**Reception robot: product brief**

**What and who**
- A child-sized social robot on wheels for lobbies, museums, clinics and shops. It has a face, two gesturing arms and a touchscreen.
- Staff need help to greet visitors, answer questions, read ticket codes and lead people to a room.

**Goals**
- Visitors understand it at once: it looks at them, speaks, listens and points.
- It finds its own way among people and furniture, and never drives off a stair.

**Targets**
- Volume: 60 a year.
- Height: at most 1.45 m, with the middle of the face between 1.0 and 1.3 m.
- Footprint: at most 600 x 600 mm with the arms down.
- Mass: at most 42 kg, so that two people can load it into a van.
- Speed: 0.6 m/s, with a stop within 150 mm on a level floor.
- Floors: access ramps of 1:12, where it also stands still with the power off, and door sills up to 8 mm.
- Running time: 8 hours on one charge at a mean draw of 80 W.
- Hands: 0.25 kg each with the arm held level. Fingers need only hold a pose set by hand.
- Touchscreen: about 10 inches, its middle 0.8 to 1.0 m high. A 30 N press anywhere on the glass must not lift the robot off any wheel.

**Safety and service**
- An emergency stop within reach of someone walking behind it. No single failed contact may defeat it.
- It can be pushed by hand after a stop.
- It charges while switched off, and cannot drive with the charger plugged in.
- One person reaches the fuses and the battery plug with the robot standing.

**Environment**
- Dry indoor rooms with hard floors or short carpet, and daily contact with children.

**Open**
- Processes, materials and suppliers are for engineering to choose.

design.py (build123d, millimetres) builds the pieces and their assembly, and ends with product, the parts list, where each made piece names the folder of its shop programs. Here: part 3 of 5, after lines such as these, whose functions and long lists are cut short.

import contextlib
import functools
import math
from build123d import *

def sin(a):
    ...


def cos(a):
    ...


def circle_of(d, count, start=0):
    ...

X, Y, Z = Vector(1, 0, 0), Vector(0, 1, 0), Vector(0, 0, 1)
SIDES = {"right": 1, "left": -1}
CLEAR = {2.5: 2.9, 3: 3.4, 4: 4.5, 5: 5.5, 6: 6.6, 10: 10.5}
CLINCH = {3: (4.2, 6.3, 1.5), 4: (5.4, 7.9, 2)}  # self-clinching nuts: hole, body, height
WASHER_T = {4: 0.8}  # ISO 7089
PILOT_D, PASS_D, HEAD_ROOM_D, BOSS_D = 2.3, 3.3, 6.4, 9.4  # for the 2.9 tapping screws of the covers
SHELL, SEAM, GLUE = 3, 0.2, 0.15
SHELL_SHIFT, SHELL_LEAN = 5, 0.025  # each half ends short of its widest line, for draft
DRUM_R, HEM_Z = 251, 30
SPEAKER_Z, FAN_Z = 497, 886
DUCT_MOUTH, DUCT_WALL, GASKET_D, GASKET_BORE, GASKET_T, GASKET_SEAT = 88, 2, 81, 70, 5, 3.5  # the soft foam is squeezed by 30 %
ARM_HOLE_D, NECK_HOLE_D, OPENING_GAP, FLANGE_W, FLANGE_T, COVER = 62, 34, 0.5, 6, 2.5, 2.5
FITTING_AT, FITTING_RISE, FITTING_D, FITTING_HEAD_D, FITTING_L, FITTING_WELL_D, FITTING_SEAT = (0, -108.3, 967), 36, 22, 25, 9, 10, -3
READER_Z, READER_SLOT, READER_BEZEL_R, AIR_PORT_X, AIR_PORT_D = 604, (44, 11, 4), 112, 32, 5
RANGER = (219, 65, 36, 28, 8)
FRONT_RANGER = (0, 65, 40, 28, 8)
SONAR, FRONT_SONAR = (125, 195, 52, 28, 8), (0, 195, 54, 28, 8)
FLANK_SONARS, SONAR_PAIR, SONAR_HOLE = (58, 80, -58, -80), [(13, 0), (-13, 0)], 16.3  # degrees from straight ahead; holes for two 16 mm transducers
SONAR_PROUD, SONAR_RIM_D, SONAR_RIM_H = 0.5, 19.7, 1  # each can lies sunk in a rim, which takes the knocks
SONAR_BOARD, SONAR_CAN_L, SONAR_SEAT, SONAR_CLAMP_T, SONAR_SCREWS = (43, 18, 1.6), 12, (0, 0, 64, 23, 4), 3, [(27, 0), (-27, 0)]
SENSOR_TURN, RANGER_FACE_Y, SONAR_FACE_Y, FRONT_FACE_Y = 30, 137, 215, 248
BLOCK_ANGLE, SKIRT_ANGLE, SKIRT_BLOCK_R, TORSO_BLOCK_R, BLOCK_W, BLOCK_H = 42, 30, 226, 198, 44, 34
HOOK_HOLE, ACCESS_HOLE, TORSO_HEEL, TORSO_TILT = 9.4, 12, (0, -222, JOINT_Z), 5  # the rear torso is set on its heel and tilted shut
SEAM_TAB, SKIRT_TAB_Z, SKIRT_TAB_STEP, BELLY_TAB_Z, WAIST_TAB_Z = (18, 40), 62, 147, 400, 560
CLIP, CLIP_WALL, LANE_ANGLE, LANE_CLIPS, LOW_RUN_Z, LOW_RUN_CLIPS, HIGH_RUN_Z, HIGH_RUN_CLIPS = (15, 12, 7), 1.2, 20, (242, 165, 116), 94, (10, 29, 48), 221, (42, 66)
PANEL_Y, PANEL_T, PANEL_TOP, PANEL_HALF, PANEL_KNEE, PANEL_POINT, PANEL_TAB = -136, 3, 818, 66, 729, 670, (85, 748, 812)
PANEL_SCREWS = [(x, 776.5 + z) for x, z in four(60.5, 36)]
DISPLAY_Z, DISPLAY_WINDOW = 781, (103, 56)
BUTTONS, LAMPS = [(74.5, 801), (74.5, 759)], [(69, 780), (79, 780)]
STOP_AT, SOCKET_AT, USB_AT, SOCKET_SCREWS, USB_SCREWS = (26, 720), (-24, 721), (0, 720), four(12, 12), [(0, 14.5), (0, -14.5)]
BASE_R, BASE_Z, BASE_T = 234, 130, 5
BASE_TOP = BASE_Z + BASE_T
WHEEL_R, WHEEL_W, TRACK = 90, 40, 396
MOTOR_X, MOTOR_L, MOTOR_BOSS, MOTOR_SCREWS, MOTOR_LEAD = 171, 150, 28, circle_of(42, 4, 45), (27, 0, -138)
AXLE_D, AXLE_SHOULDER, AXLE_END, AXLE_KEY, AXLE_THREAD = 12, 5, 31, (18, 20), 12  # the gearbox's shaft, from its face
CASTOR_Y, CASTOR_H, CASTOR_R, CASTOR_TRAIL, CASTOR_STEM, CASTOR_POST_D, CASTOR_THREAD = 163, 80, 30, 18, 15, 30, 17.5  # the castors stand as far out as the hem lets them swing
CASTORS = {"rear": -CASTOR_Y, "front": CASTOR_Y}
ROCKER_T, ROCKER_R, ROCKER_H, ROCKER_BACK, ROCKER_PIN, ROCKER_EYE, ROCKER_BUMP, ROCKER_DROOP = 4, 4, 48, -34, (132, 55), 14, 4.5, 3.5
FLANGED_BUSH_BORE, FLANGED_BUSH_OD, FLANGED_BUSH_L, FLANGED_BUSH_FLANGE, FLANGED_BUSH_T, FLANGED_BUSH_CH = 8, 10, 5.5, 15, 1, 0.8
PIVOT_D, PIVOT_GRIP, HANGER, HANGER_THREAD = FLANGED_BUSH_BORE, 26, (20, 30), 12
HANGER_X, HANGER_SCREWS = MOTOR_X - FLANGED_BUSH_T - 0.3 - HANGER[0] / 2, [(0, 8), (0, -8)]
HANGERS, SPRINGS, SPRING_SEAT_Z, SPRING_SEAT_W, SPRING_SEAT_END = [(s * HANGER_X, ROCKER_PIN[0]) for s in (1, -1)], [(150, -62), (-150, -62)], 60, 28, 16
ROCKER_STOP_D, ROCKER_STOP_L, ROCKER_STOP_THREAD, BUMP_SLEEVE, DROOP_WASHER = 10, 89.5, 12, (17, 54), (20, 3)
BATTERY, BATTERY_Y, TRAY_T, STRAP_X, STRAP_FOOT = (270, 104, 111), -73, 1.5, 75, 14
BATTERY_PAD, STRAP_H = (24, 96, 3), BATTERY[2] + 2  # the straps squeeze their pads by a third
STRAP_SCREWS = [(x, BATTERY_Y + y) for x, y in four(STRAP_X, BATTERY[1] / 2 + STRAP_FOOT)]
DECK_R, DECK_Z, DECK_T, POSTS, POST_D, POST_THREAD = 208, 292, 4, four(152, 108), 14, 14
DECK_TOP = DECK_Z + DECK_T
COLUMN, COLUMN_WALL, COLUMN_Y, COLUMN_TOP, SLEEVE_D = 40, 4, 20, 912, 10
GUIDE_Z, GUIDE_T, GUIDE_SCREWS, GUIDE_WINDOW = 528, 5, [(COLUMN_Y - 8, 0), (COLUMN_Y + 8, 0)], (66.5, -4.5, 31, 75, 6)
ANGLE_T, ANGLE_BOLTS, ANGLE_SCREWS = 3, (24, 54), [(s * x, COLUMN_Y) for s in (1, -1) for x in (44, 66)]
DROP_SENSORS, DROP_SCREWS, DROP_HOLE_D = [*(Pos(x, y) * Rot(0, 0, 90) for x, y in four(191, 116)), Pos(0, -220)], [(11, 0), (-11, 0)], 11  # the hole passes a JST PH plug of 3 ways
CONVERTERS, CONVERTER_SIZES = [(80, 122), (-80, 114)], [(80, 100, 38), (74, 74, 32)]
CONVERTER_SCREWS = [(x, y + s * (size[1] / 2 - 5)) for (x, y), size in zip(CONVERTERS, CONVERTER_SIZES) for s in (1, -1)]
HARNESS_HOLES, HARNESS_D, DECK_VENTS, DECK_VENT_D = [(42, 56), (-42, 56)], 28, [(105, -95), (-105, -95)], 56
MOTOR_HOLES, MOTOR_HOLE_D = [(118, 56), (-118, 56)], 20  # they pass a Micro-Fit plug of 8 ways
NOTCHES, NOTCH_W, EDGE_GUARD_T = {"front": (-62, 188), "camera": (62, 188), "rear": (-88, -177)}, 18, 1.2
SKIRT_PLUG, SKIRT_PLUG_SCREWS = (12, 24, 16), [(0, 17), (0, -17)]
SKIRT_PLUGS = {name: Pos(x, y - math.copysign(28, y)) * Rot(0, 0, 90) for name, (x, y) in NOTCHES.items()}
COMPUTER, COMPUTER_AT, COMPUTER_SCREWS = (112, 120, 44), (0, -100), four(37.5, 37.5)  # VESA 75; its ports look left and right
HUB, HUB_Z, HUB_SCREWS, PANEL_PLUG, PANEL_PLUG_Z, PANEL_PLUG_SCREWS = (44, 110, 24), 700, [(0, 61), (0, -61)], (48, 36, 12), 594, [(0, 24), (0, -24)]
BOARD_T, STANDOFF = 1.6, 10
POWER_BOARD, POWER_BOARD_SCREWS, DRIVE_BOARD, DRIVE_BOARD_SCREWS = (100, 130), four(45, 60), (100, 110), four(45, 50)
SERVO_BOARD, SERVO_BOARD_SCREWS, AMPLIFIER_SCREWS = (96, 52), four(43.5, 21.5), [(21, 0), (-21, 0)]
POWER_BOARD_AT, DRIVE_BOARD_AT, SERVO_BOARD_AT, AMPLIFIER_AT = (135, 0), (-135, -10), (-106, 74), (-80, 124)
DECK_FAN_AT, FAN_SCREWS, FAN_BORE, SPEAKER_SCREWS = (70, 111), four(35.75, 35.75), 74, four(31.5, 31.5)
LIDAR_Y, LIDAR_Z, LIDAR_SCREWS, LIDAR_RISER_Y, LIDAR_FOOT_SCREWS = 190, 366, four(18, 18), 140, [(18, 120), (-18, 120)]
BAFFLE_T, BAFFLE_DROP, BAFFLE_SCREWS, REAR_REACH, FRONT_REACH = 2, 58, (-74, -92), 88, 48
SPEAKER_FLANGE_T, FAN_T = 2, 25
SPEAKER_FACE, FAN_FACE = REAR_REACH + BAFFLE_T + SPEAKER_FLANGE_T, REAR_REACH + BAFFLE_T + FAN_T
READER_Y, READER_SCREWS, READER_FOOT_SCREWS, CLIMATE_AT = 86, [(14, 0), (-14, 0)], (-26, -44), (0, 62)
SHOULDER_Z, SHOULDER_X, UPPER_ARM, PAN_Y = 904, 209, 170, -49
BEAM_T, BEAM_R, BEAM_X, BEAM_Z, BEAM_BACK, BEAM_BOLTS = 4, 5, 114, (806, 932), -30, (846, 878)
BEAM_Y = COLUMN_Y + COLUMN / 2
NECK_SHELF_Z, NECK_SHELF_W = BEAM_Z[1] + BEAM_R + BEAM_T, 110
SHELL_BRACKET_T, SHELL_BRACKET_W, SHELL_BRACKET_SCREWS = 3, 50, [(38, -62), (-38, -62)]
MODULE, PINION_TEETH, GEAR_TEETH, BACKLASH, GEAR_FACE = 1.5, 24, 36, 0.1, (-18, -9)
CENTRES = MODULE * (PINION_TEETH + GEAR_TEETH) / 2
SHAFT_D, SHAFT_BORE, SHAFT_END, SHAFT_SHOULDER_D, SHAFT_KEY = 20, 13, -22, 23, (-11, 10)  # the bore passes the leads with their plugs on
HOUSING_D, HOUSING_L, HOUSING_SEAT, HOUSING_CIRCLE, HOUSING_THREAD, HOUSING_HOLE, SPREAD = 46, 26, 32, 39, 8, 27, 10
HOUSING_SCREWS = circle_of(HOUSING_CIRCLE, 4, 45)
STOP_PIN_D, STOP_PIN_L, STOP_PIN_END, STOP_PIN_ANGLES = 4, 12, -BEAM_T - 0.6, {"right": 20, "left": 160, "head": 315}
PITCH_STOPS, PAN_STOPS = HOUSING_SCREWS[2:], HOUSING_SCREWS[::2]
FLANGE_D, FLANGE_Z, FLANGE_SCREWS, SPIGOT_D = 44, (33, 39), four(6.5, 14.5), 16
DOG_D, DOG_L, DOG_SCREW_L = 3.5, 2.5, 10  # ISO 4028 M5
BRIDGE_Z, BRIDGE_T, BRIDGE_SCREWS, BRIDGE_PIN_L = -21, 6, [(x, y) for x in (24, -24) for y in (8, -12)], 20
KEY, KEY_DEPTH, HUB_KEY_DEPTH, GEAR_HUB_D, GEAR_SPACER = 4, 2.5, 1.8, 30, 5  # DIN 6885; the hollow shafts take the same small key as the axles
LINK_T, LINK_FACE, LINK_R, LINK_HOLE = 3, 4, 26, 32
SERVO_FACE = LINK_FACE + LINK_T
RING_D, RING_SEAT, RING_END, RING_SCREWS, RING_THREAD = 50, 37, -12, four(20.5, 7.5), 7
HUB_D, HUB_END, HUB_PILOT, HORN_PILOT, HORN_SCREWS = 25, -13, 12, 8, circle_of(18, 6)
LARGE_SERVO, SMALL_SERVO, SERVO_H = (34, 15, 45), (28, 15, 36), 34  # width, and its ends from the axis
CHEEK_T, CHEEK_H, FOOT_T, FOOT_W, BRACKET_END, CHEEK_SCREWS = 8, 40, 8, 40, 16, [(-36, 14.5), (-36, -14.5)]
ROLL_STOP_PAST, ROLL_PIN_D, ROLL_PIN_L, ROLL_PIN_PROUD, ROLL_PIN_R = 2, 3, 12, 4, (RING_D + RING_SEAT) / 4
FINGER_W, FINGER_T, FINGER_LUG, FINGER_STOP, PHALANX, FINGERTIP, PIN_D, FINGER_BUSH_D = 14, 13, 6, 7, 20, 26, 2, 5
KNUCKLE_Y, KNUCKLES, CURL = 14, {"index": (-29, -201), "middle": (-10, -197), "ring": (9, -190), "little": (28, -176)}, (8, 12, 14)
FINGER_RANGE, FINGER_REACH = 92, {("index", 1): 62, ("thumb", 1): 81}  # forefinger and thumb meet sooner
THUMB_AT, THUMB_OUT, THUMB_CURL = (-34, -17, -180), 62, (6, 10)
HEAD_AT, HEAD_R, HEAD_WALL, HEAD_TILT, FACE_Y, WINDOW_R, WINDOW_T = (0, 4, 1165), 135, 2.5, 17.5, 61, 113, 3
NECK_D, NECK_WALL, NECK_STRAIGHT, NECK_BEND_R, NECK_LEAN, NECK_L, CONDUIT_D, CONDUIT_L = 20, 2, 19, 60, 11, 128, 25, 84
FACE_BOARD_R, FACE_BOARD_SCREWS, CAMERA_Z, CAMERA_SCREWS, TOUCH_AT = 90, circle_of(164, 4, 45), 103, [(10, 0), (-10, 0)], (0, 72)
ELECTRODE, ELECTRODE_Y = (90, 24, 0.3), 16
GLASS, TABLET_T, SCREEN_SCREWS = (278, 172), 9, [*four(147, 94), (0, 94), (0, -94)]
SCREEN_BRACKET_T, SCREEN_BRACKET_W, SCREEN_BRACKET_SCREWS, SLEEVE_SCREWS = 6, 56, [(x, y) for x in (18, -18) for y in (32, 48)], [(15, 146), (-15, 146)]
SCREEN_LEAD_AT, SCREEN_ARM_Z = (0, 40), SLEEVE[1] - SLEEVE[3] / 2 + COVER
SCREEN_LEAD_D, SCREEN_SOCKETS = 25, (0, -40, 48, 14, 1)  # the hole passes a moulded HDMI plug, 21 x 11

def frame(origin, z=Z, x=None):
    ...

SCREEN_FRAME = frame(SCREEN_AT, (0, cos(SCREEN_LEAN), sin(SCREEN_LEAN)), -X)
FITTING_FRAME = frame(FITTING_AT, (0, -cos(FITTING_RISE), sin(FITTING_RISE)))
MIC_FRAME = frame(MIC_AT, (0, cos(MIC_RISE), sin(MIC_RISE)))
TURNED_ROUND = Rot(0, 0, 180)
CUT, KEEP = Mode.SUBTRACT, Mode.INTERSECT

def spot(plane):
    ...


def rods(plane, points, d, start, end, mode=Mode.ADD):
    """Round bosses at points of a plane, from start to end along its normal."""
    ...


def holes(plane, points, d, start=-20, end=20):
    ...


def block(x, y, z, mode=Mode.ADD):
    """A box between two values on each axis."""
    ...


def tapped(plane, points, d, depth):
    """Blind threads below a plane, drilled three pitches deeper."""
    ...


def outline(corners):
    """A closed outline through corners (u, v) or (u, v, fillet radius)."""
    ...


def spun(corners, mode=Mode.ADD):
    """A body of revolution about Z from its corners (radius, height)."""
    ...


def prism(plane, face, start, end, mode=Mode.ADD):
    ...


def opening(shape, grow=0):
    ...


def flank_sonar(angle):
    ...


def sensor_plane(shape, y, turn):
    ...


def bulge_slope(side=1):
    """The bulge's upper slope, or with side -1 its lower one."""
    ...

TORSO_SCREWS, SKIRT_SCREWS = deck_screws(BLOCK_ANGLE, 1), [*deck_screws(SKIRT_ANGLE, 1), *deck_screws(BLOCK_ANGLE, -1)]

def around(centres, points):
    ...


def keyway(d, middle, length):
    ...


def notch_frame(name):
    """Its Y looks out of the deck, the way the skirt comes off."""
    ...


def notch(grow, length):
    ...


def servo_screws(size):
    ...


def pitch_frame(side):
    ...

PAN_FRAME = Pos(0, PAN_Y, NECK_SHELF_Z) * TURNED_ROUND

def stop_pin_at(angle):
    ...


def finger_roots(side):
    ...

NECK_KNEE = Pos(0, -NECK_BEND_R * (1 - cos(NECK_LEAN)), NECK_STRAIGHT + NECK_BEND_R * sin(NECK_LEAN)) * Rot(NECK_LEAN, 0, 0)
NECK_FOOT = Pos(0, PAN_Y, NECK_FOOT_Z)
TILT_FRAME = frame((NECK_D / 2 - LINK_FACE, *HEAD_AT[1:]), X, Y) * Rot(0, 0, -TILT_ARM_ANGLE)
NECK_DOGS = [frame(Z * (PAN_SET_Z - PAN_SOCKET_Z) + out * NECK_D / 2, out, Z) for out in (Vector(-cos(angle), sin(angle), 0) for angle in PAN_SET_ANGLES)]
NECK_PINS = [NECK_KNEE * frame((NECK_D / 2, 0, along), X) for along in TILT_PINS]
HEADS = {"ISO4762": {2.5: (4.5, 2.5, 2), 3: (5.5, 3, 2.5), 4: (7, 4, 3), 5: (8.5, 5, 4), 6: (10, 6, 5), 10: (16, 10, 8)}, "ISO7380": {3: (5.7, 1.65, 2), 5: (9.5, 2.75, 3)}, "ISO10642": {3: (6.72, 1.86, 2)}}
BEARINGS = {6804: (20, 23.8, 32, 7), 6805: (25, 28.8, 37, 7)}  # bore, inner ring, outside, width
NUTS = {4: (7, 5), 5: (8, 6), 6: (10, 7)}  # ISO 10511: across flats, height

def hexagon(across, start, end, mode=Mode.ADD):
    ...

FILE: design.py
def screw(standard, d, length):
    head, high, key = HEADS[standard][d]
    shank = [(0, -length), (0.38 * d, -length), (d / 2, 0.12 * d - length)]
    tops = {"ISO4762": [(d / 2, 0), (head / 2, 0), (head / 2, 0.9 * high), (0.45 * head, high), (0, high)], "ISO10642": [(d / 2, -high), (head / 2, 0), (0, 0)],
            "ISO7380": [(d / 2, 0), (head / 2, 0), (0.46 * head, 0.4 * high), (0.22 * head, high), (0, high)]}
    top = tops[standard][-1][1]
    with BuildPart() as piece:
        spun(shank + tops[standard])
        hexagon(key, top - 0.55 * high, top, CUT)
    return piece.part


def tapping_screw(length):
    with BuildPart() as piece:
        spun([(0, -length), (0.3, -length), (1.45, 2.3 - length), (1.45, 0), (2.75, 0), (2.75, 1.4), (1.8, 2.4), (0, 2.4)])
        block((-1.4, 1.4), (-0.35, 0.35), (1.2, 3), CUT)
        block((-0.35, 0.35), (-1.4, 1.4), (1.2, 3), CUT)
    return piece.part


def dog_screw():
    """M5; the tip of its full diameter lies at z = 0."""
    top = DOG_SCREW_L - DOG_L
    with BuildPart() as piece:
        spun([(0, -DOG_L), (DOG_D / 2 - 0.3, -DOG_L), (DOG_D / 2, 0.3 - DOG_L), (DOG_D / 2, 0), (2.2, 0), (2.5, 0.3), (2.5, top), (0, top)])
        hexagon(2.5, top - 3, top, CUT)
    return piece.part


def lock_nut(d):
    across, high = NUTS[d]
    with BuildPart() as nut:
        hexagon(across, 0, 0.74 * high)
        rods(Plane.XY, [(0, 0)], 0.9 * across, 0, high)
        holes(Plane.XY, [(0, 0)], d)
    return nut.part


def ring(d, bore, start, end):
    with BuildPart() as piece:
        spun([(bore / 2, start), (d / 2, start), (d / 2, end), (bore / 2, end)])
    return piece.part


def bearing_ring(size, outer):
    bore, middle, outside, width = BEARINGS[size]
    return ring(outside, middle + 0.6, 0, width) if outer else ring(middle, bore, 0, width)


def circlip(d, bore, t):
    with BuildPart() as clip:
        add(ring(d, bore, 0, t))
        block((-0.1 * bore, 0.1 * bore), (0, d), (0, t), CUT)
    return clip.part


def parallel_key(length):
    with BuildPart() as key:
        with BuildSketch():
            SlotOverall(length, KEY)
        extrude(amount=KEY)
    return key.part


def spring_pin(d, length):
    r = d / 2 + 0.04  # it springs outward against its hole
    with BuildPart() as pin:
        spun([(d / 4, 0), (0.45 * d, 0), (r, 0.2 * d), (r, length - 0.2 * d), (0.45 * d, length), (d / 4, length)])
    return pin.part


def cable_bush(hole, length):
    r = hole / 2 + 0.15
    return turned_unit([(r - 2, -length), (r - 0.4, -length), (r, 0.6 - length), (r, 0), (r + 1.5, 0), (r + 1.5, 1.5), (r - 2, 1.5)])


def edge_guard():
    """Its lips are drawn a little closer than the deck is thick."""
    with BuildPart() as guard:
        prism(Plane.XY, notch(3, 5), -EDGE_GUARD_T, DECK_T + EDGE_GUARD_T)
        prism(Plane.XY, notch(4, 6) - notch(0, 7), 0.1, DECK_T - 0.1, CUT)
        prism(Plane.XY, notch(-EDGE_GUARD_T, 6), -EDGE_GUARD_T, DECK_T + EDGE_GUARD_T, CUT)
    return guard.part


def lead_clip():
    """The leads run along Y, and are pushed in past the tip of its arm."""
    width, length, height = CLIP
    with BuildPart() as clip:
        prism(Plane.XZ, opening((0, height / 2, width, height, 0.8)), -length / 2, length / 2)
        prism(Plane.XZ, opening((0, height / 2, width, height, 2), -CLIP_WALL), -length / 2, length / 2, CUT)
        block((width / 2 - 2, width), (-length, length), (CLIP_WALL + 0.8, CLIP_WALL + 1.8), CUT)
    return clip.part


def touch_electrode():
    r = HEAD_R - HEAD_WALL - 0.05
    with BuildPart() as foil:
        Sphere(r)
        Sphere(r - ELECTRODE[2], mode=CUT)
        prism(Plane.XY, opening((0, ELECTRODE_Y, *ELECTRODE[:2], 4)), 0, HEAD_R, KEEP)
    return foil.part


def clinch_nut(d):
    hole, body, high = CLINCH[d]
    return turned_unit([(d / 2, -0.9), (hole / 2, -0.9), (hole / 2, 0), (body / 2, 0), (body / 2, high), (d / 2, high)])


def rocker_pin():
    r, groove, end = PIVOT_D / 2 - 0.02, -PIVOT_GRIP - 0.3, -PIVOT_GRIP - 4
    return turned_unit([(0, 3), (7, 3), (7, 0), (r, 0), (r, groove), (3, groove), (3, groove - 0.8), (r, groove - 0.8), (r, end + 0.5), (r - 0.5, end), (0, end)])


def make_flanged_bush_bush():
    with BuildPart() as bush:
        with Locations((0, 0, FLANGED_BUSH_T - FLANGED_BUSH_L)):
            Cylinder(FLANGED_BUSH_OD / 2, FLANGED_BUSH_L, align=(Align.CENTER, Align.CENTER, Align.MIN))
        chamfer(bush.edges().filter_by(GeomType.CIRCLE).sort_by(Axis.Z)[0], FLANGED_BUSH_CH, FLANGED_BUSH_CH * math.tan(math.radians(30)), reference=bush.faces().filter_by(GeomType.CYLINDER)[0])
        Cylinder(FLANGED_BUSH_FLANGE / 2, FLANGED_BUSH_T, align=(Align.CENTER, Align.CENTER, Align.MIN))
        Cylinder(FLANGED_BUSH_BORE / 2, 3 * FLANGED_BUSH_L, mode=Mode.SUBTRACT)
        rims = bush.edges().filter_by(GeomType.CIRCLE)
        chamfer(rims.group_by(Axis.Z)[-1].sort_by(SortBy.RADIUS)[0], 0.3 * FLANGED_BUSH_T)
        fillet(rims.group_by(Axis.Z)[-1].sort_by(SortBy.RADIUS)[-1], 0.2 * FLANGED_BUSH_T)
    return bush.part


def dowel(d, length):
    r = d / 2 - 0.01
    return turned_unit([(0, 0), (r - 0.4, 0), (r, 1), (r, length - 1), (r - 0.4, length), (0, length)])


def standoff():
    with BuildPart() as piece:
        hexagon(5.5, 0, STANDOFF)
        rods(Plane.XY, [(0, 0)], 3, -6, 0)
        holes(Plane.XY, [(0, 0)], 3, 3, STANDOFF)
    return piece.part


def wheel_motor():
    boss = MOTOR_BOSS / 2
    with BuildPart() as motor:
        spun([(0, -MOTOR_L), (24, -MOTOR_L), (24, -125), (25.8, -125), (25.8, -65), (26, -65), (26, 0), (boss, 0), (boss, 3), (7.6, 3), (7.6, -20), (0, -20)])
        holes(Plane.XY, MOTOR_SCREWS, 5, -10, 0)
        block((20, MOTOR_LEAD[0]), (-8, 8), (MOTOR_LEAD[2] - 6, MOTOR_LEAD[2] + 6))
    return motor.part


def wheel_motor_shaft():
    r = AXLE_D / 2
    with BuildPart() as shaft:
        spun([(0, -20), (7.5, -20), (7.5, AXLE_SHOULDER), (r, AXLE_SHOULDER), (r, AXLE_END - 0.5), (r - 0.5, AXLE_END), (0, AXLE_END)])
        tapped(Plane.XY.offset(AXLE_END), [(0, 0)], 5, AXLE_THREAD)
        keyway(AXLE_D, *AXLE_KEY)
    return shaft.part


def wheel():
    inner = TRACK / 2 - WHEEL_W / 2 - MOTOR_X
    outer = inner + WHEEL_W
    with BuildPart() as piece:
        spun([(6.01, AXLE_SHOULDER), (13, AXLE_SHOULDER), (16, inner + 14), (68, inner + 14), (70, inner), (WHEEL_R, inner, 2), (WHEEL_R, outer, 2), (70, outer), (68, outer - 14), (18, outer - 14),
              (16, AXLE_END + 0.5), (6.01, AXLE_END + 0.5)])
        block((0, 7.8), (-KEY / 2, KEY / 2), (0, 50), CUT)
    return piece.part


def castor_stem():
    with BuildPart() as stem:
        hexagon(22, -6, 0)
        rods(Plane.XY, [(0, 0)], 36, -8.9, -6)
        rods(Plane.XY, [(0, 0)], 12, -24, 0)
        rods(Plane.XY, [(0, 0)], 10, 0, CASTOR_STEM)
    return stem.part


def castor_fork():
    axle = CASTOR_R - CASTOR_H
    with BuildPart() as fork:
        prism(Plane.YZ, outline([(-18, -9), (18, -9), (CASTOR_TRAIL + 12, axle + 4, 10), (CASTOR_TRAIL + 4, axle - 14, 8), (-18, -30, 8)]), -20, 20)
        holes(Plane.XY, [(0, 0)], 12.1, -24.1, 0)
        holes(Plane.YZ, [(CASTOR_TRAIL, axle)], 8.1, -30, 30)
    return fork.part


def castor_rollers():
    with BuildPart() as rollers:
        spun([(0, -45), (CASTOR_R, -45, 2), (CASTOR_R, -22, 2), (8, -22), (8, -20.2), (4, -20.2), (4, 20.2), (8, 20.2), (8, 22), (CASTOR_R, 22, 2), (CASTOR_R, 45, 2), (0, 45)])
    return rollers.part


def servo_case(size):
    width, head, tail = size
    with BuildPart() as case:
        prism(Plane.XY, opening((0, (head - tail) / 2, width, head + tail, 3)), 0, SERVO_H)
        chamfer(case.faces().sort_by(Axis.Z)[-1].edges(), 2)
        holes(Plane.XY, [(0, 0)], 24.2, 0, 3.1)
        holes(Plane.XY, servo_screws(size), 3, 0, 7)
        for x in (width / 2 - 4, -width / 2):
            block((x, x + 4), (-22, -12), (18, 23), CUT)  # bus sockets
    return case.part


def servo_horn():
    with BuildPart() as horn:
        spun([(0, 3), (12, 3), (12, -0.2), (13.5, -0.2), (13.5, -LINK_T), (HORN_PILOT / 2, -LINK_T), (HORN_PILOT / 2, -LINK_T - 2), (0, -LINK_T - 2)])
        holes(Plane.XY, HORN_SCREWS, 2.5)
    return horn.part


def box_unit(size, radius=3, threads=(), d=3, through=()):
    """A bought unit in a plain case, standing on z = 0."""
    with BuildPart() as unit:
        prism(Plane.XY, opening((0, 0, *size[:2], radius)), 0, size[2])
        if threads:
            holes(Plane.XY, threads, d, 0, min(size[2] - 1, 8))
        if through:
            holes(Plane.XY, through, CLEAR[d], 0, size[2])
    return unit.part


def converter(size):
    width, length, height = size
    with BuildPart() as unit:
        add(box_unit((width, length, 4), d=4, through=[(0, length / 2 - 5), (0, 5 - length / 2)]))
        block((-width / 2, width / 2), (11 - length / 2, length / 2 - 11), (4, height - 10))
        with GridLocations(8, 1, width // 8, 1):
            block((-1, 1), (11 - length / 2, length / 2 - 11), (height - 10, height))
    return unit.part


def eared_unit(size, screws):
    """A case with two ears for M4 screws."""
    with BuildPart() as unit:
        add(box_unit(size, 2))
        add(box_unit((min(size[0] - 2, 16), 2 * screws[0][1] + 10, 2), 4, d=4, through=screws))
    return unit.part


def touchscreen():
    with BuildPart() as unit:
        add(box_unit((*GLASS, TABLET_T), 6))
        prism(Plane.XY, opening(SCREEN_SOCKETS), -12, 0)  # HDMI, USB and supply, which look along its back
    return unit.part


def amplifier():
    with BuildPart() as unit:
        add(box_unit((50, 36, BOARD_T), through=AMPLIFIER_SCREWS))
        block((-14, 14), (-16, 16), (BOARD_T, 14))
    return unit.part


def fan():
    with BuildPart() as unit:
        add(box_unit((80, 80, FAN_T), 5, d=4, through=FAN_SCREWS))
        holes(Plane.XY, [(0, 0)], 76, 0, FAN_T)
        rods(Plane.XY, [(0, 0)], 35, 0, 23)
        with PolarLocations(0, 4, 20):
            block((10, 38.5), (-1.5, 1.5), (0, 3))
        with PolarLocations(26, 7), Locations(Pos(0, 0, 14) * Rot(40, 0, 0)):
            Box(20, 18, 1)
    return unit.part


def speaker():
    with BuildPart() as unit:
        add(box_unit((78, 78, SPEAKER_FLANGE_T), 8, d=4, through=SPEAKER_SCREWS))
        spun([(0, -34), (25, -34), (25, -20), (20, -20), (36, -3), (36, 0), (0, 0)])
        spun([(0, -8), (10, -12), (33, 0), (35, 2), (0, 2)], CUT)
    return unit.part


def lidar():
    with BuildPart() as unit:
        spun([(0, 0), (36, 0), (36, 17), (34, 17), (34, 19), (35.5, 19), (35.5, 40, 4), (0, 40)])
        holes(Plane.XY, LIDAR_SCREWS, 3, 0, 8)
    return unit.part


def depth_camera():
    with BuildPart() as unit:
        prism(Plane.XY, opening((0, 0, 90, 22, 10)), -25, -3)
        prism(Plane.XY, opening((0, 0, 107, 8, 3)), -14, -12)
        holes(Plane.XY, [(50, 0), (-50, 0)], PASS_D)
        holes(Plane.XY, [(-30, 0), (-12, 0), (14, 0), (30, 0)], 9, -4, 0)
    return unit.part


def ranger():
    """Its lenses lie at z = 0."""
    with BuildPart() as unit:
        prism(Plane.XY, opening((0, 0, 28, 13, 1)), -3, 0)
        prism(Plane.XY, opening((0, 0, 19, 13, 1)), -10, -3)
    return unit.part


def drop_sensor():
    with BuildPart() as unit:
        prism(Plane.XY, opening((0, 0, 29.5, 13, 1)), -10, 0)
        holes(Plane.XY, DROP_SCREWS, 3, -10, -4)
    return unit.part


def sonar():
    with BuildPart() as unit:
        prism(Plane.XY, opening((0, 0, *SONAR_BOARD[:2], 2)), -SONAR_CAN_L - SONAR_BOARD[2], -SONAR_CAN_L)
        rods(Plane.XY, SONAR_PAIR, 16, -SONAR_CAN_L, 0)
        holes(Plane.XY, SONAR_PAIR, 12, -1, 0)
    return unit.part


def head_camera():
    with BuildPart() as unit:
        add(box_unit((26, 16, 9), 2, CAMERA_SCREWS))
        rods(Plane.XY, [(0, 0)], 13, 9, 19)
        rods(Plane.XY, [(0, 0)], 10, 19, 22.5)
    return unit.part


def turned_unit(corners):
    with BuildPart() as unit:
        spun(corners)
    return unit.part


def panel_nut(d, across):
    with BuildPart() as nut:
        hexagon(across, 0, 3)
        holes(Plane.XY, [(0, 0)], d)
    return nut.part


def charging_socket():
    with BuildPart() as socket:
        add(box_unit((31, 31, 2), through=SOCKET_SCREWS))
        rods(Plane.XY, [(0, 0)], 22, -18, 9)
        spun([(7.5, 3), (9, 3), (9, 9), (7.5, 9)], CUT)
        holes(Plane.XY, circle_of(8, 3), 2.4, 3, 9)  # the live contacts lie sunk in the insert
    return socket.part


def usb_socket():
    with BuildPart() as socket:
        prism(Plane.XY, opening((0, 0, 9, 36, 4)), -7, 0)
        block((-3.7, 3.7), (-8, 8), (-24, 2))
        block((-2.5, 2.5), (-6.2, 6.2), (-8, 2), CUT)
        holes(Plane.XY, USB_SCREWS, 3, -7, 0)
    return socket.part


def conduit():
    ribs = [corner for z in range(0, CONDUIT_L, 7) for corner in ((CONDUIT_D / 2 - 2, z), (CONDUIT_D / 2, z + 1.5), (CONDUIT_D / 2, z + 5), (CONDUIT_D / 2 - 2, z + 6))]
    return turned_unit([(NECK_D / 2 - 0.2, 0), *ribs, (NECK_D / 2 - 0.2, ribs[-1][1])])


# ---- Where each copy sits, on which body, and in which order

PLACES, BODIES, JOINS, JOINTS, STOPS, COUPLES, DRIVES, STEPS = {}, {"frame": []}, [], [], [], [], [], [[]]


def way(place, local=Z):
    return [round(v, 5) for v in (place * Pos(local)).position - place.position]


def put(piece, places, body="frame", come=Z, travel=40, joined=None, along_with=False, together=False, path=None):
    """Adds copies of a piece. They come from their own direction `come`, along a path, or with the step before. joined: (copy, kind of join)."""
    copies = []
    for place in places if isinstance(places, list) else [places]:
        PLACES.setdefault(piece, []).append(place)
        copies.append(f"{piece}-{len(PLACES[piece])}")
        BODIES.setdefault(body, []).append(copies[-1])
        if along_with or together and len(copies) > 1:
            STEPS[-1][-1]["put"].append(copies[-1])
        elif path:
            STEPS[-1].append({"put": [copies[-1]], "path": [list(move) for move in path]})
        else:
            STEPS[-1].append({"put": [copies[-1]], "from": way(place, come), "travel": travel})
        if joined:
            JOINS.append([copies[-1], *joined])
    return copies if isinstance(places, list) else copies[0]


def on(place, points, z, down=False):
    """Places at points of a frame, at height z in it; upside down if they are fitted from below."""
    return [spot(place) * Pos(x, y, z) * Rot(180 * down, 0, 0) for x, y in points]


def fasten(piece, place, points, z, body="frame", down=False):
    return put(piece, on(place, points, z, down), body, travel=8 + float(piece.rpartition("x")[2]), together=True)


@contextlib.contextmanager
def aside(name, *moves):
    """What is put together on the bench, and then brought in along these moves, from its place outward."""
    STEPS.append([])
    yield
    steps = STEPS.pop()
    STEPS[-1] += [{"group": name, "steps": steps}, {"put": [f"@{name}"], "path": [list(move) for move in moves]}]


def hinge(name, parent, moves, place, axis=Z, **more):
    JOINTS.append({"name": name, "type": "hinge", "on": parent, "moves": moves, "at": list(place.position), "axis": way(place, axis), **more})


def fasten_on_washers(d, length, place, points, z, down=False):
    put(f"Washer M{d}", on(place, points, z, down), travel=8)
    fasten(f"Thread-lock screw M{d}x{length}", place, points, z + WASHER_T[d] * (-1 if down else 1), down=down)


def fit_bearing(size, place, housing, inner_body, outer_body, come):
    # The seats are drawn at the nominal size; they are cut for a light press, k6 on the shafts and M7 in the housings
    put(f"Bearing {size} outer ring", place, outer_body, come, joined=(housing, "press"))
    return put(f"Bearing {size} inner ring", place, inner_body, along_with=True)


def fit_servo(kind, place, case_body, horn_body, turned=0):
    return [put(f"{kind} servo", place, case_body), put(f"{kind} servo horn", place * Rot(0, 0, turned), horn_body, along_with=True)]


ORIGIN, BASE, DECK = Location(), Pos(0, 0, BASE_Z), Pos(0, 0, DECK_Z)


def axle_frame(side):
    return frame((side * MOTOR_X, 0, WHEEL_R), side * X, Y)


def fit_wheel_drive(name, side):
    """The wheel is keyed on the gearbox's own shaft. It bears 62 N, and 180 N at most, 27 from the face."""
    axle, turning = axle_frame(side), f"{name} wheel"
    motor = [put("Wheel motor", axle, "rocker", path=[X * -side * (AXLE_END + 2), Z * 80]), put("Wheel motor shaft", axle, turning, along_with=True)]
    fasten("Thread-lock screw M5x12", axle, MOTOR_SCREWS, ROCKER_T, "rocker")
    put("Key 4x4x20", axle * frame((AXLE_D / 2 - KEY_DEPTH, 0, AXLE_KEY[0]), X, Z), turning, travel=8)
    put("Wheel", axle, turning, travel=60)
    put("Large washer M5", axle * Pos(0, 0, AXLE_END + 0.5), turning)
    fasten("Thread-lock screw M5x12", axle, [(0, 0)], AXLE_END + 1.7, turning)
    hinge(turning, "rocker", turning, axle, -side * Z)
    DRIVES.append({"joint": turning, "by": motor, "rated": 4, "peak": 6, "speed": 420, "brake": True})


def fit_rocker():
    pivots = [frame((side * MOTOR_X, *ROCKER_PIN), side * X) for side in SIDES.values()]
    put("Rocker hanger", on(ORIGIN, HANGERS, 0), come=-Z)
    fasten("Thread-lock screw M5x16", BASE, around(HANGERS, HANGER_SCREWS), BASE_T)
    posts = put("Rocker stop", on(BASE, SPRINGS, -ROCKER_STOP_L), come=-Z)
    fasten("Thread-lock screw M5x16", BASE, SPRINGS, BASE_T)
    sleeves = [put("Bump sleeve", place, come=-Z, travel=100, joined=(stem, "press")) for place, stem in zip(on(BASE, SPRINGS, -BUMP_SLEEVE[1]), posts)]
    put("Rocker spring", on(ORIGIN, SPRINGS, SPRING_SEAT_Z), come=-Z, travel=100)
    with aside("rocker", -Z * 150):
        rocker = put("Rocker", ORIGIN, "rocker")
        put("Rocker bush", [pivot * Rot(180, 0, 0) for pivot in pivots], "rocker", Z, 10, (rocker, "press"))
        for name, side in SIDES.items():
            fit_wheel_drive(name, side)
    hinge("wheel springs", "frame", "rocker", pivots[0], range=[-ROCKER_BUMP, ROCKER_DROOP])  # the wheels sink when a sill or ramp lifts a castor
    for pivot in pivots:
        head = pivot * Pos(0, 0, FLANGED_BUSH_L - FLANGED_BUSH_T + 0.2)
        pin = put("Rocker pin", head)
        put("E-clip 6", head * Pos(0, 0, -PIVOT_GRIP - 1.05), come=-Y, travel=12, joined=(pin, "snap"))
    rings = [put("Droop washer", place, come=-Z, joined=(stem, "press")) for place, stem in zip(on(BASE, SPRINGS, -ROCKER_STOP_L), posts)]
    put("Penny washer M5", on(BASE, SPRINGS, -ROCKER_STOP_L, True))
    fasten("Thread-lock button screw M5x12", BASE, SPRINGS, -ROCKER_STOP_L - 1.5, down=True)
    STOPS.extend({"joint": "wheel springs", "at": angle, "between": [rocker, buffers[0]]} for angle, buffers in ((-ROCKER_BUMP, sleeves), (ROCKER_DROOP, rings)))


def fit_castor(name, y):
    top = Pos(0, y, CASTOR_H)
    axle = frame((0, y + CASTOR_TRAIL, CASTOR_R), X)
    put("Castor post", top, come=-Z)
    fasten("Thread-lock screw M10x16", BASE, [(0, y)], BASE_T)
    put("Castor stem", top, come=-Z)
    put("Castor fork", top, f"{name} castor", along_with=True)
    put("Castor rollers", axle, f"{name} rollers", along_with=True)
    hinge(f"{name} swivel", "frame", f"{name} castor", top)
    hinge(f"{name} rollers", f"{name} castor", f"{name} rollers", axle, -Z)

def fit_chassis():
    put("Base plate", BASE)
    put("Deck post", on(BASE, POSTS, BASE_T))
    fasten("Thread-lock screw M6x16", BASE, POSTS, 0, down=True)
    for place in DROP_SENSORS:
        put("Drop sensor", on(BASE * place, [(0, 0)], -10, True))
        fasten("Screw M3x10", BASE * place, DROP_SCREWS, BASE_T)
    fit_rocker()
    # The bushes are slit, and go round the leads once their plugs are through
    put("Cable bush 11", [BASE * place * Pos(0, 0, BASE_T) for place in DROP_SENSORS], joined=("Base plate-1", "press"))
    put("Cable bush 20", on(BASE, MOTOR_HOLES, BASE_T), joined=("Base plate-1", "press"))
    for castor in CASTORS.items():
        fit_castor(*castor)
    tray = Pos(0, BATTERY_Y, BASE_TOP)
    put("Battery tray", tray)
    put("Battery", tray * Pos(0, 0, TRAY_T), travel=170)
    for k, place in enumerate(on(tray, [(STRAP_X, 0), (-STRAP_X, 0)], TRAY_T), 1):
        with aside(f"strap {k}", Z * 120):
            strap = put("Battery strap", place)
            put("Battery pad", place * Pos(0, 0, STRAP_H - BATTERY_PAD[2]), come=-Z, joined=(strap, "glue"))
    fasten("Thread-lock screw M5x8", BASE, STRAP_SCREWS, BASE_T + 2 * TRAY_T)
    put("Servo converter", Pos(*CONVERTERS[0], BASE_TOP))
    put("Computer converter", Pos(*CONVERTERS[1], BASE_TOP))
    fasten("Thread-lock screw M4x8", BASE, CONVERTER_SCREWS, BASE_T + 4)


def fit_column_angles(foot):
    bolts = [(COLUMN_Y, foot + z) for z in ANGLE_BOLTS]
    put("Column sleeve", on(Plane.YZ, bolts, -COLUMN / 2), travel=45)
    put("Column angle", [Pos(0, COLUMN_Y, foot) * turn for turn in (ORIGIN, TURNED_ROUND)], come=X + Z, travel=30)
    fasten("Screw M6x55", Plane.YZ, bolts, COLUMN / 2 + ANGLE_T)
    put("Lock nut M6", on(Plane.YZ, bolts, -COLUMN / 2 - ANGLE_T, True), travel=16)


def fit_board(piece, place, points, body="frame"):
    put("Standoff M3x10", on(place, points, 0), body, travel=12)
    put(piece, place * Pos(0, 0, STANDOFF), body)
    fasten("Thread-lock screw M3x8", place, points, STANDOFF + BOARD_T, body)


def fit_deck():
    with aside("column", Z * 100):
        put("Column", Pos(0, COLUMN_Y))
        fit_column_angles(BASE_TOP)
    fasten("Thread-lock screw M5x8", BASE, ANGLE_SCREWS, BASE_T + ANGLE_T)
    with aside("deck", Z * 650):
        deck = put("Deck", DECK)
        put("Cable bush 28", on(DECK, HARNESS_HOLES, 0, True), joined=(deck, "press"))
        put("Cable bush 56", on(DECK, DECK_VENTS, 0, True), joined=(deck, "press"))
        put("Edge guard", [DECK * notch_frame(name) for name in NOTCHES], come=Y, joined=(deck, "clamp"))
        put("Computer", Pos(*COMPUTER_AT, DECK_TOP))
        fasten("Thread-lock screw M4x10", DECK, around([COMPUTER_AT], COMPUTER_SCREWS), 0, down=True)
    fasten("Thread-lock screw M6x16", DECK, POSTS, DECK_T)
    fit_column_angles(DECK_TOP)
    fasten("Screw M5x16", DECK, ANGLE_SCREWS, DECK_T + ANGLE_T)
    put("Lock nut M5", on(DECK, ANGLE_SCREWS, 0, True), travel=14)
    fit_board("Power board", Pos(*POWER_BOARD_AT, DECK_TOP), POWER_BOARD_SCREWS)
    fit_board("Drive board", Pos(*DRIVE_BOARD_AT, DECK_TOP), DRIVE_BOARD_SCREWS)
    fit_board("Servo board", Pos(*SERVO_BOARD_AT, DECK_TOP), SERVO_BOARD_SCREWS)
    fit_board("Amplifier", Pos(*AMPLIFIER_AT, DECK_TOP), AMPLIFIER_SCREWS)
    put("Fan", Pos(*DECK_FAN_AT, DECK_TOP))
    fasten("Screw M4x30", Pos(*DECK_FAN_AT, DECK_TOP), FAN_SCREWS[1::2], FAN_T)
    for name, place in SKIRT_PLUGS.items():
        put("Camera plug" if name == "camera" else "Skirt plug", Pos(0, 0, DECK_TOP) * place)
        fasten("Thread-lock screw M4x8", Pos(0, 0, DECK_TOP) * place, SKIRT_PLUG_SCREWS, 2)
    with aside("lidar", Z * 60):
        put("Lidar bracket", Pos(0, 0, DECK_TOP))
        put("Lidar", Pos(0, LIDAR_Y, LIDAR_Z))
        fasten("Screw M3x8", Pos(0, LIDAR_Y, LIDAR_Z), LIDAR_SCREWS, -ANGLE_T, down=True)
    fasten("Thread-lock screw M4x8", DECK, LIDAR_FOOT_SCREWS, DECK_T + ANGLE_T)


def fit_geared_axis(name, place, body, kind, size, axis, span, rated, peak, speed):
    servo, rotor, half_tooth = place * Pos(0, -CENTRES), f"{name} pinion", 180 / PINION_TEETH
    with aside(f"{name} housing", Vector(way(place)) * 50):
        housing = put("Shaft housing", place)
        inner = [fit_bearing(6804, place * Pos(0, 0, SPREAD + 7), housing, body, "frame", -Z)]
        put("Bearing spacer", place * Pos(0, 0, 7), come=-Z)
        put("Inner spacer", place * Pos(0, 0, 7), body, -Z)
        inner.append(fit_bearing(6804, place, housing, body, "frame", -Z))
        # The shaft is pressed in on the bench, with the last inner ring standing on a tube
        if kind == "Small":
            shaft = put("Pan shaft", place, body, travel=60)
        else:
            with aside(f"{name} shaft", Vector(way(place)) * 60):
                shaft = put("Pitch shaft", place, body)
                bracket = put("Shoulder bracket", Pos((place * Pos(0, 0, SHOULDER_X - BEAM_X)).position) * Rot(0, 90 - 90 * way(place)[0], 0), body, X)
                fasten("Thread-lock screw M4x12", place, FLANGE_SCREWS, FLANGE_Z[0], body, True)
    stops = PAN_STOPS if kind == "Small" else PITCH_STOPS
    fasten("Thread-lock countersunk screw M3x10", place, [point for point in HOUSING_SCREWS if point not in stops], -BEAM_T, down=True)
    fasten("Thread-lock screw M3x10", place, stops, -BEAM_T, down=True)
    motor = fit_servo(kind, servo, "frame", rotor, half_tooth)
    fasten("Thread-lock screw M3x10", servo, servo_screws(size), -BEAM_T, down=True)
    with aside(f"{name} pinion", Vector(way(place)) * -25):
        pinion = put("Pinion", servo * Rot(0, 0, half_tooth), rotor)
        put("Needle bearing HK0810", servo * Pos(0, 0, GEAR_FACE[0]), rotor, -Z, 15, (pinion, "press"))
    fasten("Thread-lock screw M2.5x20", servo * Rot(0, 0, half_tooth), HORN_SCREWS, GEAR_FACE[0], rotor, True)
    JOINS.extend([ring, shaft, "press"] for ring in inner)
    put("Gear spacer", place * Pos(0, 0, -GEAR_SPACER), body, -Z, 25)
    put("Key 4x4x10", place * frame((SHAFT_D / 2 - KEY_DEPTH, 0, SHAFT_KEY[0]), X, Z), body, path=[Vector(way(place, X)) * 5, Vector(way(place)) * -30])
    with aside(f"{name} gear", Vector(way(place)) * -25):
        gear = put("Gear", place, body)
        put("Stop spring pin", place * Pos(*stop_pin_at(STOP_PIN_ANGLES[name.split()[0]]), STOP_PIN_END - STOP_PIN_L), body, travel=15, joined=(gear, "press"))
    put("Shaft circlip 20", place * Pos(0, 0, GEAR_FACE[0] - 1.25), body, -Z, 10, (shaft, "snap"))
    # The bridge finds its place on the needle bearing, and is then screwed tight
    put("Bridge spacer", on(servo, BRIDGE_SCREWS, BRIDGE_Z), come=-Z, travel=20)
    with aside(f"{name} bridge", Vector(way(place)) * -25):
        bridge = put("Pinion bridge", servo * Pos(0, 0, BRIDGE_Z - BRIDGE_T))
        put("Bridge pin", servo * Pos(0, 0, BRIDGE_Z - BRIDGE_T), joined=(bridge, "glue"))  # retaining compound, since the needles want an h6 pin
    fasten("Thread-lock screw M4x25", servo, BRIDGE_SCREWS, 0)
    # The bushes are slit, and go round the leads once their plugs are through
    put("Cable bush 13", on(place, [(0, 0)], SHAFT_END, True), body, travel=10, joined=(shaft, "press"))
    if kind == "Large":
        put("Cable bush 16", place * Pos(0, 0, FLANGE_Z[1] + FOOT_T), body, travel=8, joined=(bracket, "press"))
    hinge(name, "frame", body, place, axis, range=span)
    hinge(rotor, "frame", rotor, servo, axis)
    COUPLES.append({"follows": rotor, "drive": name, "ratio": -GEAR_TEETH / PINION_TEETH, "between": [pinion, gear]})
    DRIVES.append({"joint": name, "by": motor, "rated": rated, "peak": peak, "speed": speed})


def fit_chest():
    with aside("shoulders", Z * 130):
        put("Shoulder beam", ORIGIN)
        for name, side in SIDES.items():
            fit_geared_axis(f"{name} shoulder pitch", pitch_frame(side), f"{name} shoulder", "Large", LARGE_SERVO, side * Z, [-40, 180], 4, 11, 90)
        fit_geared_axis("head pan", PAN_FRAME, "neck", "Small", SMALL_SERVO, Z, [-60, 60], 1.6, 4.2, 60)
        with aside("shell bracket", -Y * 50):
            copy = put("Shell bracket", ORIGIN)
            put("Clinch nut M4", on(FITTING_FRAME, [(0, 0)], -FITTING_L - SHELL_BRACKET_T, True), travel=5, joined=(copy, "press"))
        fasten("Thread-lock screw M4x12", ORIGIN, SHELL_BRACKET_SCREWS, NECK_SHELF_Z + SHELL_BRACKET_T)
        put("Lock nut M4", on(ORIGIN, SHELL_BRACKET_SCREWS, NECK_SHELF_Z - BEAM_T, True), travel=12)
    bracket = put("Screen bracket", ORIGIN, come=Y)
    put("Cable bush 25", on(SCREEN_FRAME, [SCREEN_LEAD_AT], -SCREEN_BRACKET_T, True), path=[Vector(way(SCREEN_FRAME)) * -7, X * 50], joined=(bracket, "press"))
    bolts = [(0, z) for z in BEAM_BOLTS]
    put("Column sleeve", on(Plane.XZ, bolts, -COLUMN), travel=45)
    put("Washer M6", on(Plane.XZ, bolts, 0))
    fasten("Screw M6x60", Plane.XZ, bolts, -BEAM_Y - BEAM_T - SCREEN_BRACKET_T, down=True)
    put("Lock nut M6", on(Plane.XZ, bolts, 1.6), travel=16)
    for bracket, z, reach, foot in (("Rear speaker bracket", SPEAKER_Z, REAR_REACH, TURNED_ROUND), ("Front speaker bracket", SPEAKER_Z, FRONT_REACH, Pos(0, BEAM_Y)), ("Fan bracket", FAN_Z, REAR_REACH, TURNED_ROUND)):
        foot = Pos(0, 0, z) * foot
        facing = foot * frame((0, 0, 0), Y, X)
        with aside(bracket.lower(), Vector(way(foot, Y)) * 40):
            copy = put(bracket, foot)
            put("Clinch nut M4", on(facing, SPEAKER_SCREWS if z == SPEAKER_Z else FAN_SCREWS[1::2], reach, True), travel=5, joined=(copy, "press"))
        fasten("Thread-lock screw M4x8", facing, [(0, -v) for v in BAFFLE_SCREWS], BAFFLE_T)
        if z == SPEAKER_Z:
            put("Loudspeaker", facing * Pos(0, 0, reach + BAFFLE_T), travel=50)
            fasten("Thread-lock screw M4x8", facing, SPEAKER_SCREWS, reach + BAFFLE_T + SPEAKER_FLANGE_T)
        else:
            put("Fan", facing * Pos(0, 0, reach + BAFFLE_T))
            fasten("Screw M4x30", facing, FAN_SCREWS[1::2], reach + BAFFLE_T + FAN_T)
    for piece, z, screws in (("USB hub", HUB_Z, HUB_SCREWS), ("Panel plug", PANEL_PLUG_Z, PANEL_PLUG_SCREWS)):
        put(piece, spot(Plane.XZ) * Pos(0, z))
        fasten("Thread-lock screw M4x8", spot(Plane.XZ) * Pos(0, z), screws, 2)
    shelf = Pos(0, 0, READER_Z)
    copy = put("Reader bracket", shelf, come=Y)
    put("Clinch nut M3", on(shelf, [CLIMATE_AT], -8 - BAFFLE_T, True), travel=5, joined=(copy, "press"))
    fasten("Thread-lock screw M4x8", Plane.XZ, [(0, READER_Z + z) for z in READER_FOOT_SCREWS], -BEAM_Y - BAFFLE_T, down=True)
    put("Barcode reader", shelf * Pos(0, READER_Y, -8))
    fasten("Screw M3x8", shelf * Pos(0, READER_Y), READER_SCREWS, -8 - BAFFLE_T, down=True)
    put("Climate sensor", shelf * Pos(*CLIMATE_AT, -8))
    fasten("Screw M3x8", shelf, [CLIMATE_AT], -4)
    for side in SIDES.values():
        guide = Pos(0, 0, GUIDE_Z) * Rot(0, 90 - 90 * side, 0)
        put("Cable guide", guide, come=X)
        fasten_on_washers(4, 10, guide * spot(Plane.YZ), GUIDE_SCREWS, COLUMN / 2 + GUIDE_T)


def fit_lap_joint(place, plate, kind, size, carrier, other, stop=None):
    """A plate with its servo on the body `carrier`, and the hub that turns with `other`. stop: the ring's hole that takes a stop pin."""
    copy = put(plate, place * Pos(0, 0, LINK_FACE), carrier)
    motor = fit_servo(kind, place * Pos(0, 0, SERVO_FACE), carrier, other)
    fasten("Thread-lock countersunk screw M3x8", place, servo_screws(size), LINK_FACE, carrier, True)
    with aside(f"{carrier} bearing", Vector(way(place)) * -30):
        housing = put("Joint ring", place, carrier)
        inner = [fit_bearing(6805, place * Pos(0, 0, LINK_FACE - z), housing, other, carrier, Z) for z in (14, 7)]
        hub = put("Joint hub", place, other, -Z)
        JOINS.extend([ring, hub, "press"] for ring in inner)
        if stop:
            put("Roll stop spring pin", place * Pos(*stop, RING_END - ROLL_PIN_PROUD), carrier, -Z, 15, (housing, "press"))
    fasten("Thread-lock screw M3x8", place, RING_SCREWS, SERVO_FACE, carrier)
    return copy, motor


def fit_shell_blocks(piece, shell, turn, angle, insert=None):
    """A pair of glued blocks. insert: how a threaded insert lies in each."""
    for side in SIDES.values():
        place = turn * Pos(0, SHELL_SHIFT) * Rot(0, 0, side * angle) * Pos(0, -SHELL_SHIFT)
        holder = put(piece, place, come=Y, joined=(shell, "glue"))
        if insert:
            put("Insert M5", place * Pos(0, SHELL_SHIFT - TORSO_BLOCK_R) * insert, travel=12, joined=(holder, "press"))  # its knurl is melted in


def fit_rear_panel():
    face = spot(Plane.XZ.offset(-PANEL_Y))
    with aside("rear panel", -Y * 60):
        panel = put("Rear panel", face)
        put("Rear display", face * Pos(0, DISPLAY_Z, -8), come=-Z, joined=(panel, "glue"))
        put("Stop button", face * Pos(*STOP_AT, PANEL_T), travel=50)
        put("Stop button nut", on(face, [STOP_AT], 0, True), travel=50)
        put("Push button", on(face, BUTTONS, PANEL_T))
        put("Push button nut", on(face, BUTTONS, 0, True))
        put("Panel lamp", on(face, LAMPS, -1), come=-Z, joined=(panel, "glue"))
        put("Charging socket", face * Pos(*SOCKET_AT, PANEL_T))
        fasten("Button screw M3x6", face * Pos(SOCKET_AT), SOCKET_SCREWS, PANEL_T + 2)
        put("USB socket", face * Pos(USB_AT), come=-Z)
        fasten("Button screw M3x6", face * Pos(USB_AT), USB_SCREWS, PANEL_T)
    fasten("Tapping screw 2.9x13", face, PANEL_SCREWS, PANEL_T)


def fit_neck():
    foot = NECK_FOOT
    with aside("neck", Z * 70):
        tube = put("Neck tube", foot, "neck")
        plate, motor = fit_lap_joint(TILT_FRAME, "Tilt plate", "Small", SMALL_SERVO, "neck", "head")
        JOINS.append([plate, tube, "weld"])
        put("Tilt spring pin", [foot * pin * Pos(0, 0, -NECK_WALL) for pin in NECK_PINS], "neck", travel=8, joined=(plate, "press"))
        sleeve = put("Neck conduit", foot * NECK_KNEE, "neck", joined=(tube, "press"))
        STEPS[-1][-1] = {"put": [sleeve], "along": tube}  # pushed on from the foot, over the bend
        put("Cable bush 16", foot * NECK_KNEE * Pos(0, 0, NECK_L), "neck", travel=8, joined=(tube, "press"))
    put("Thread-lock dog screw M5x10", [foot * dog for dog in NECK_DOGS], "neck", travel=12)
    hinge("head tilt", "neck", "head", TILT_FRAME, range=[-32.5, 0])
    DRIVES.append({"joint": "head tilt", "by": motor, "rated": 1.2, "peak": 3, "speed": 45})


def fit_sensor(holder, sensor, shell, turn, shape, y, angle):
    """The holder is bonded for good; the sensor sits in a bead of hot-melt, which peels off."""
    flips = [ORIGIN, Pos(0, 0, shape[1]) * Rot(0, 180, 0) * Pos(0, 0, -shape[1])][: 1 + bool(shape[0])]
    for flip in flips:
        face = turn * flip * spot(sensor_plane(shape, y, angle))
        with aside(f"{holder.lower()} {len(PLACES.get(holder, [])) + 1}", Vector(way(turn, Y)) * 90):
            copy = put(holder, turn * flip, joined=(shell, "glue"))
            if sensor == "Sonar":
                put(sensor, face * Pos(0, 0, SONAR_PROUD), come=-Z, joined=(copy, "glue"))
            else:
                put(sensor, face * Pos(0, 0, -1.5 - GLUE), come=Vector(sin(angle), 0, -cos(angle)), travel=70, joined=(copy, "glue"))


def fit_flank_sonar(shell, face):
    back = -SONAR_CAN_L - SONAR_BOARD[2]
    put("Sonar seat", face, come=-Z, travel=20, joined=(shell, "glue"))
    put("Sonar", face, come=-Z, travel=20)
    put("Sonar clamp", on(face, [(0, 0)], back, True), travel=20)
    fasten("Tapping screw 2.9x9.5", face, SONAR_SCREWS, back - SONAR_CLAMP_T, down=True)


def on_wall(turn, angle, z, upright=False):
    """A place on the inside of a skirt, at an angle from its middle. Its Y runs round the wall, or down it."""
    out = Vector(sin(angle), -cos(angle), 0)
    return turn * frame(Vector(0, SHELL_SHIFT, z) + out * (DRUM_R - SHELL - GLUE - 0.05), -out, Z.cross(out) if upright else Z)


def skirt_clips(turn, front):
    left = 1 if front else -1
    clips = [*(on_wall(turn, left * LANE_ANGLE, z, True) for z in LANE_CLIPS), *(on_wall(turn, s * angle, LOW_RUN_Z) for s in (1, -1) for angle in LOW_RUN_CLIPS[front:])]
    if front:
        clips += [*(on_wall(turn, angle, HIGH_RUN_Z) for angle in HIGH_RUN_CLIPS), on_wall(turn, -LANE_ANGLE, LANE_CLIPS[0], True)]
    return clips


def fit_skirts():
    for name, turn, lugs in (("Rear skirt", ORIGIN, BLOCK_ANGLE), ("Front skirt", TURNED_ROUND, SKIRT_ANGLE)):
        with aside(name.lower(), Vector(way(turn, -Y)) * 260):
            shell = put(name, turn)
            fit_shell_blocks("Skirt block", shell, turn, SKIRT_ANGLE)
            fit_shell_blocks("Skirt lug", shell, turn, lugs, Pos(0, 0, DECK_Z))
            put("Skirt tab", [turn, turn * TURNED_ROUND * Pos(0, 0, SKIRT_TAB_STEP)], come=-X, travel=20, joined=(shell, "glue"))
            fit_sensor("Ranger holder", "Ranger", shell, turn, RANGER, RANGER_FACE_Y, SENSOR_TURN)
            if name == "Front skirt":
                fit_sensor("Front ranger holder", "Ranger", shell, turn, FRONT_RANGER, FRONT_FACE_Y, 0)
                fit_sensor("Sonar holder", "Sonar", shell, turn, SONAR, SONAR_FACE_Y, SENSOR_TURN)
                fit_sensor("Front sonar holder", "Sonar", shell, turn, FRONT_SONAR, FRONT_FACE_Y, 0)
                for angle in FLANK_SONARS:
                    fit_flank_sonar(shell, turn * spot(flank_sonar(angle)))
                with aside("camera bulge", -Y * 70):
                    bulge = put("Camera bulge", turn, joined=(shell, "glue"))
                    put("Drop sensor", turn * spot(bulge_slope(-1).offset(-COVER - 1 - GLUE)), come=-Z, travel=40, joined=(bulge, "glue"))
                    put("Depth camera", turn * spot(bulge_slope()), path=[Vector(way(turn * spot(bulge_slope()))) * -3, -Y * 50])
                    fasten("Tapping screw 2.9x9.5", turn * spot(bulge_slope()), [(50, 0), (-50, 0)], -14, down=True)
            put("Lead clip", skirt_clips(turn, name == "Front skirt"), travel=15, joined=(shell, "glue"))
    fasten("Thread-lock screw M5x12", DECK, SKIRT_SCREWS, DECK_T)


def fit_duct(piece, shell, turn, z, face):
    copy = put(piece, turn, come=Y, joined=(shell, "glue"))
    put("Duct gasket", turn * spot(Plane.XZ) * Pos(0, z, face + GASKET_SEAT - GASKET_T), come=-Z, joined=(copy, "glue"))


def fit_torso():
    with aside("front torso", Y * 260):
        shell = put("Front torso", TURNED_ROUND)
        fit_shell_blocks("Torso block", shell, TURNED_ROUND, BLOCK_ANGLE, Pos(0, 0, DECK_TOP) * Rot(180, 0, 0))
        for tab in ("Belly tab", "Waist tab"):
            put(tab, [ORIGIN, TURNED_ROUND], come=-X, travel=20, joined=(shell, "glue"))
        put("Neck filler", ORIGIN, come=-Z, joined=(shell, "glue"))
        put("Lidar pod", TURNED_ROUND, come=Y, travel=120, joined=(shell, "glue"))
        put("Screen sleeve", TURNED_ROUND, come=Y, travel=70, joined=(shell, "glue"))
        put("Microphone", MIC_FRAME, joined=(shell, "glue"))
        put("Reader bezel", TURNED_ROUND, come=Y, joined=(shell, "glue"))
        fit_duct("Speaker duct", shell, TURNED_ROUND, SPEAKER_Z, SPEAKER_FACE)
    fasten_on_washers(4, 8, ORIGIN, SLEEVE_SCREWS, SCREEN_ARM_Z - COVER, down=True)
    fasten("Thread-lock screw M5x12", DECK, TORSO_SCREWS, 0, down=True)
    with aside("rear torso", -Y * 260):
        shell = put("Rear torso", ORIGIN)
        fit_shell_blocks("Torso hook", shell, ORIGIN, BLOCK_ANGLE)
        put("Panel plinth", ORIGIN, come=Y, joined=(shell, "glue"))
        put("Shell fitting", FITTING_FRAME, joined=(shell, "glue"))
        fit_duct("Speaker duct", shell, ORIGIN, SPEAKER_Z, SPEAKER_FACE)
        fit_duct("Fan duct", shell, ORIGIN, FAN_Z, FAN_FACE)
        fit_rear_panel()
    STEPS[-1][-1]["turn"] = {"at": list(TORSO_HEEL), "axis": [1, 0, 0], "angle": TORSO_TILT}
    fasten("Thread-lock screw M4x12", FITTING_FRAME, [(0, 0)], FITTING_SEAT)


def fit_fingers(name, side, wrist, palm):
    for finger, root in finger_roots(side).items():
        parent, lug, place, curls = f"{name} forearm", palm, wrist * root, THUMB_CURL if finger == "thumb" else CURL
        pin_from = X * side * (-1 if finger == "index" else 1)
        for k, curl in enumerate(curls, 1):
            body, place = f"{name} {finger} {k}", place * Rot(-curl, 0, 0)
            bush = put("Finger friction bush", place * frame((0, 0, 0), pin_from), parent, travel=8, joined=(lug, "press"))
            bone = put("Fingertip" if k == len(curls) else "Phalanx", place, body, -Z, 20)
            pin = put("Finger spring pin", place * frame(pin_from * -FINGER_W / 2, pin_from), body, travel=15, joined=(bone, "press"))
            hinge(body, parent, body, place, -X, range=[-curl, FINGER_REACH.get((finger, k), FINGER_RANGE) - curl], holds_by=[pin, bush])
            parent, lug, place = body, bone, place * Pos(0, 0, -PHALANX)
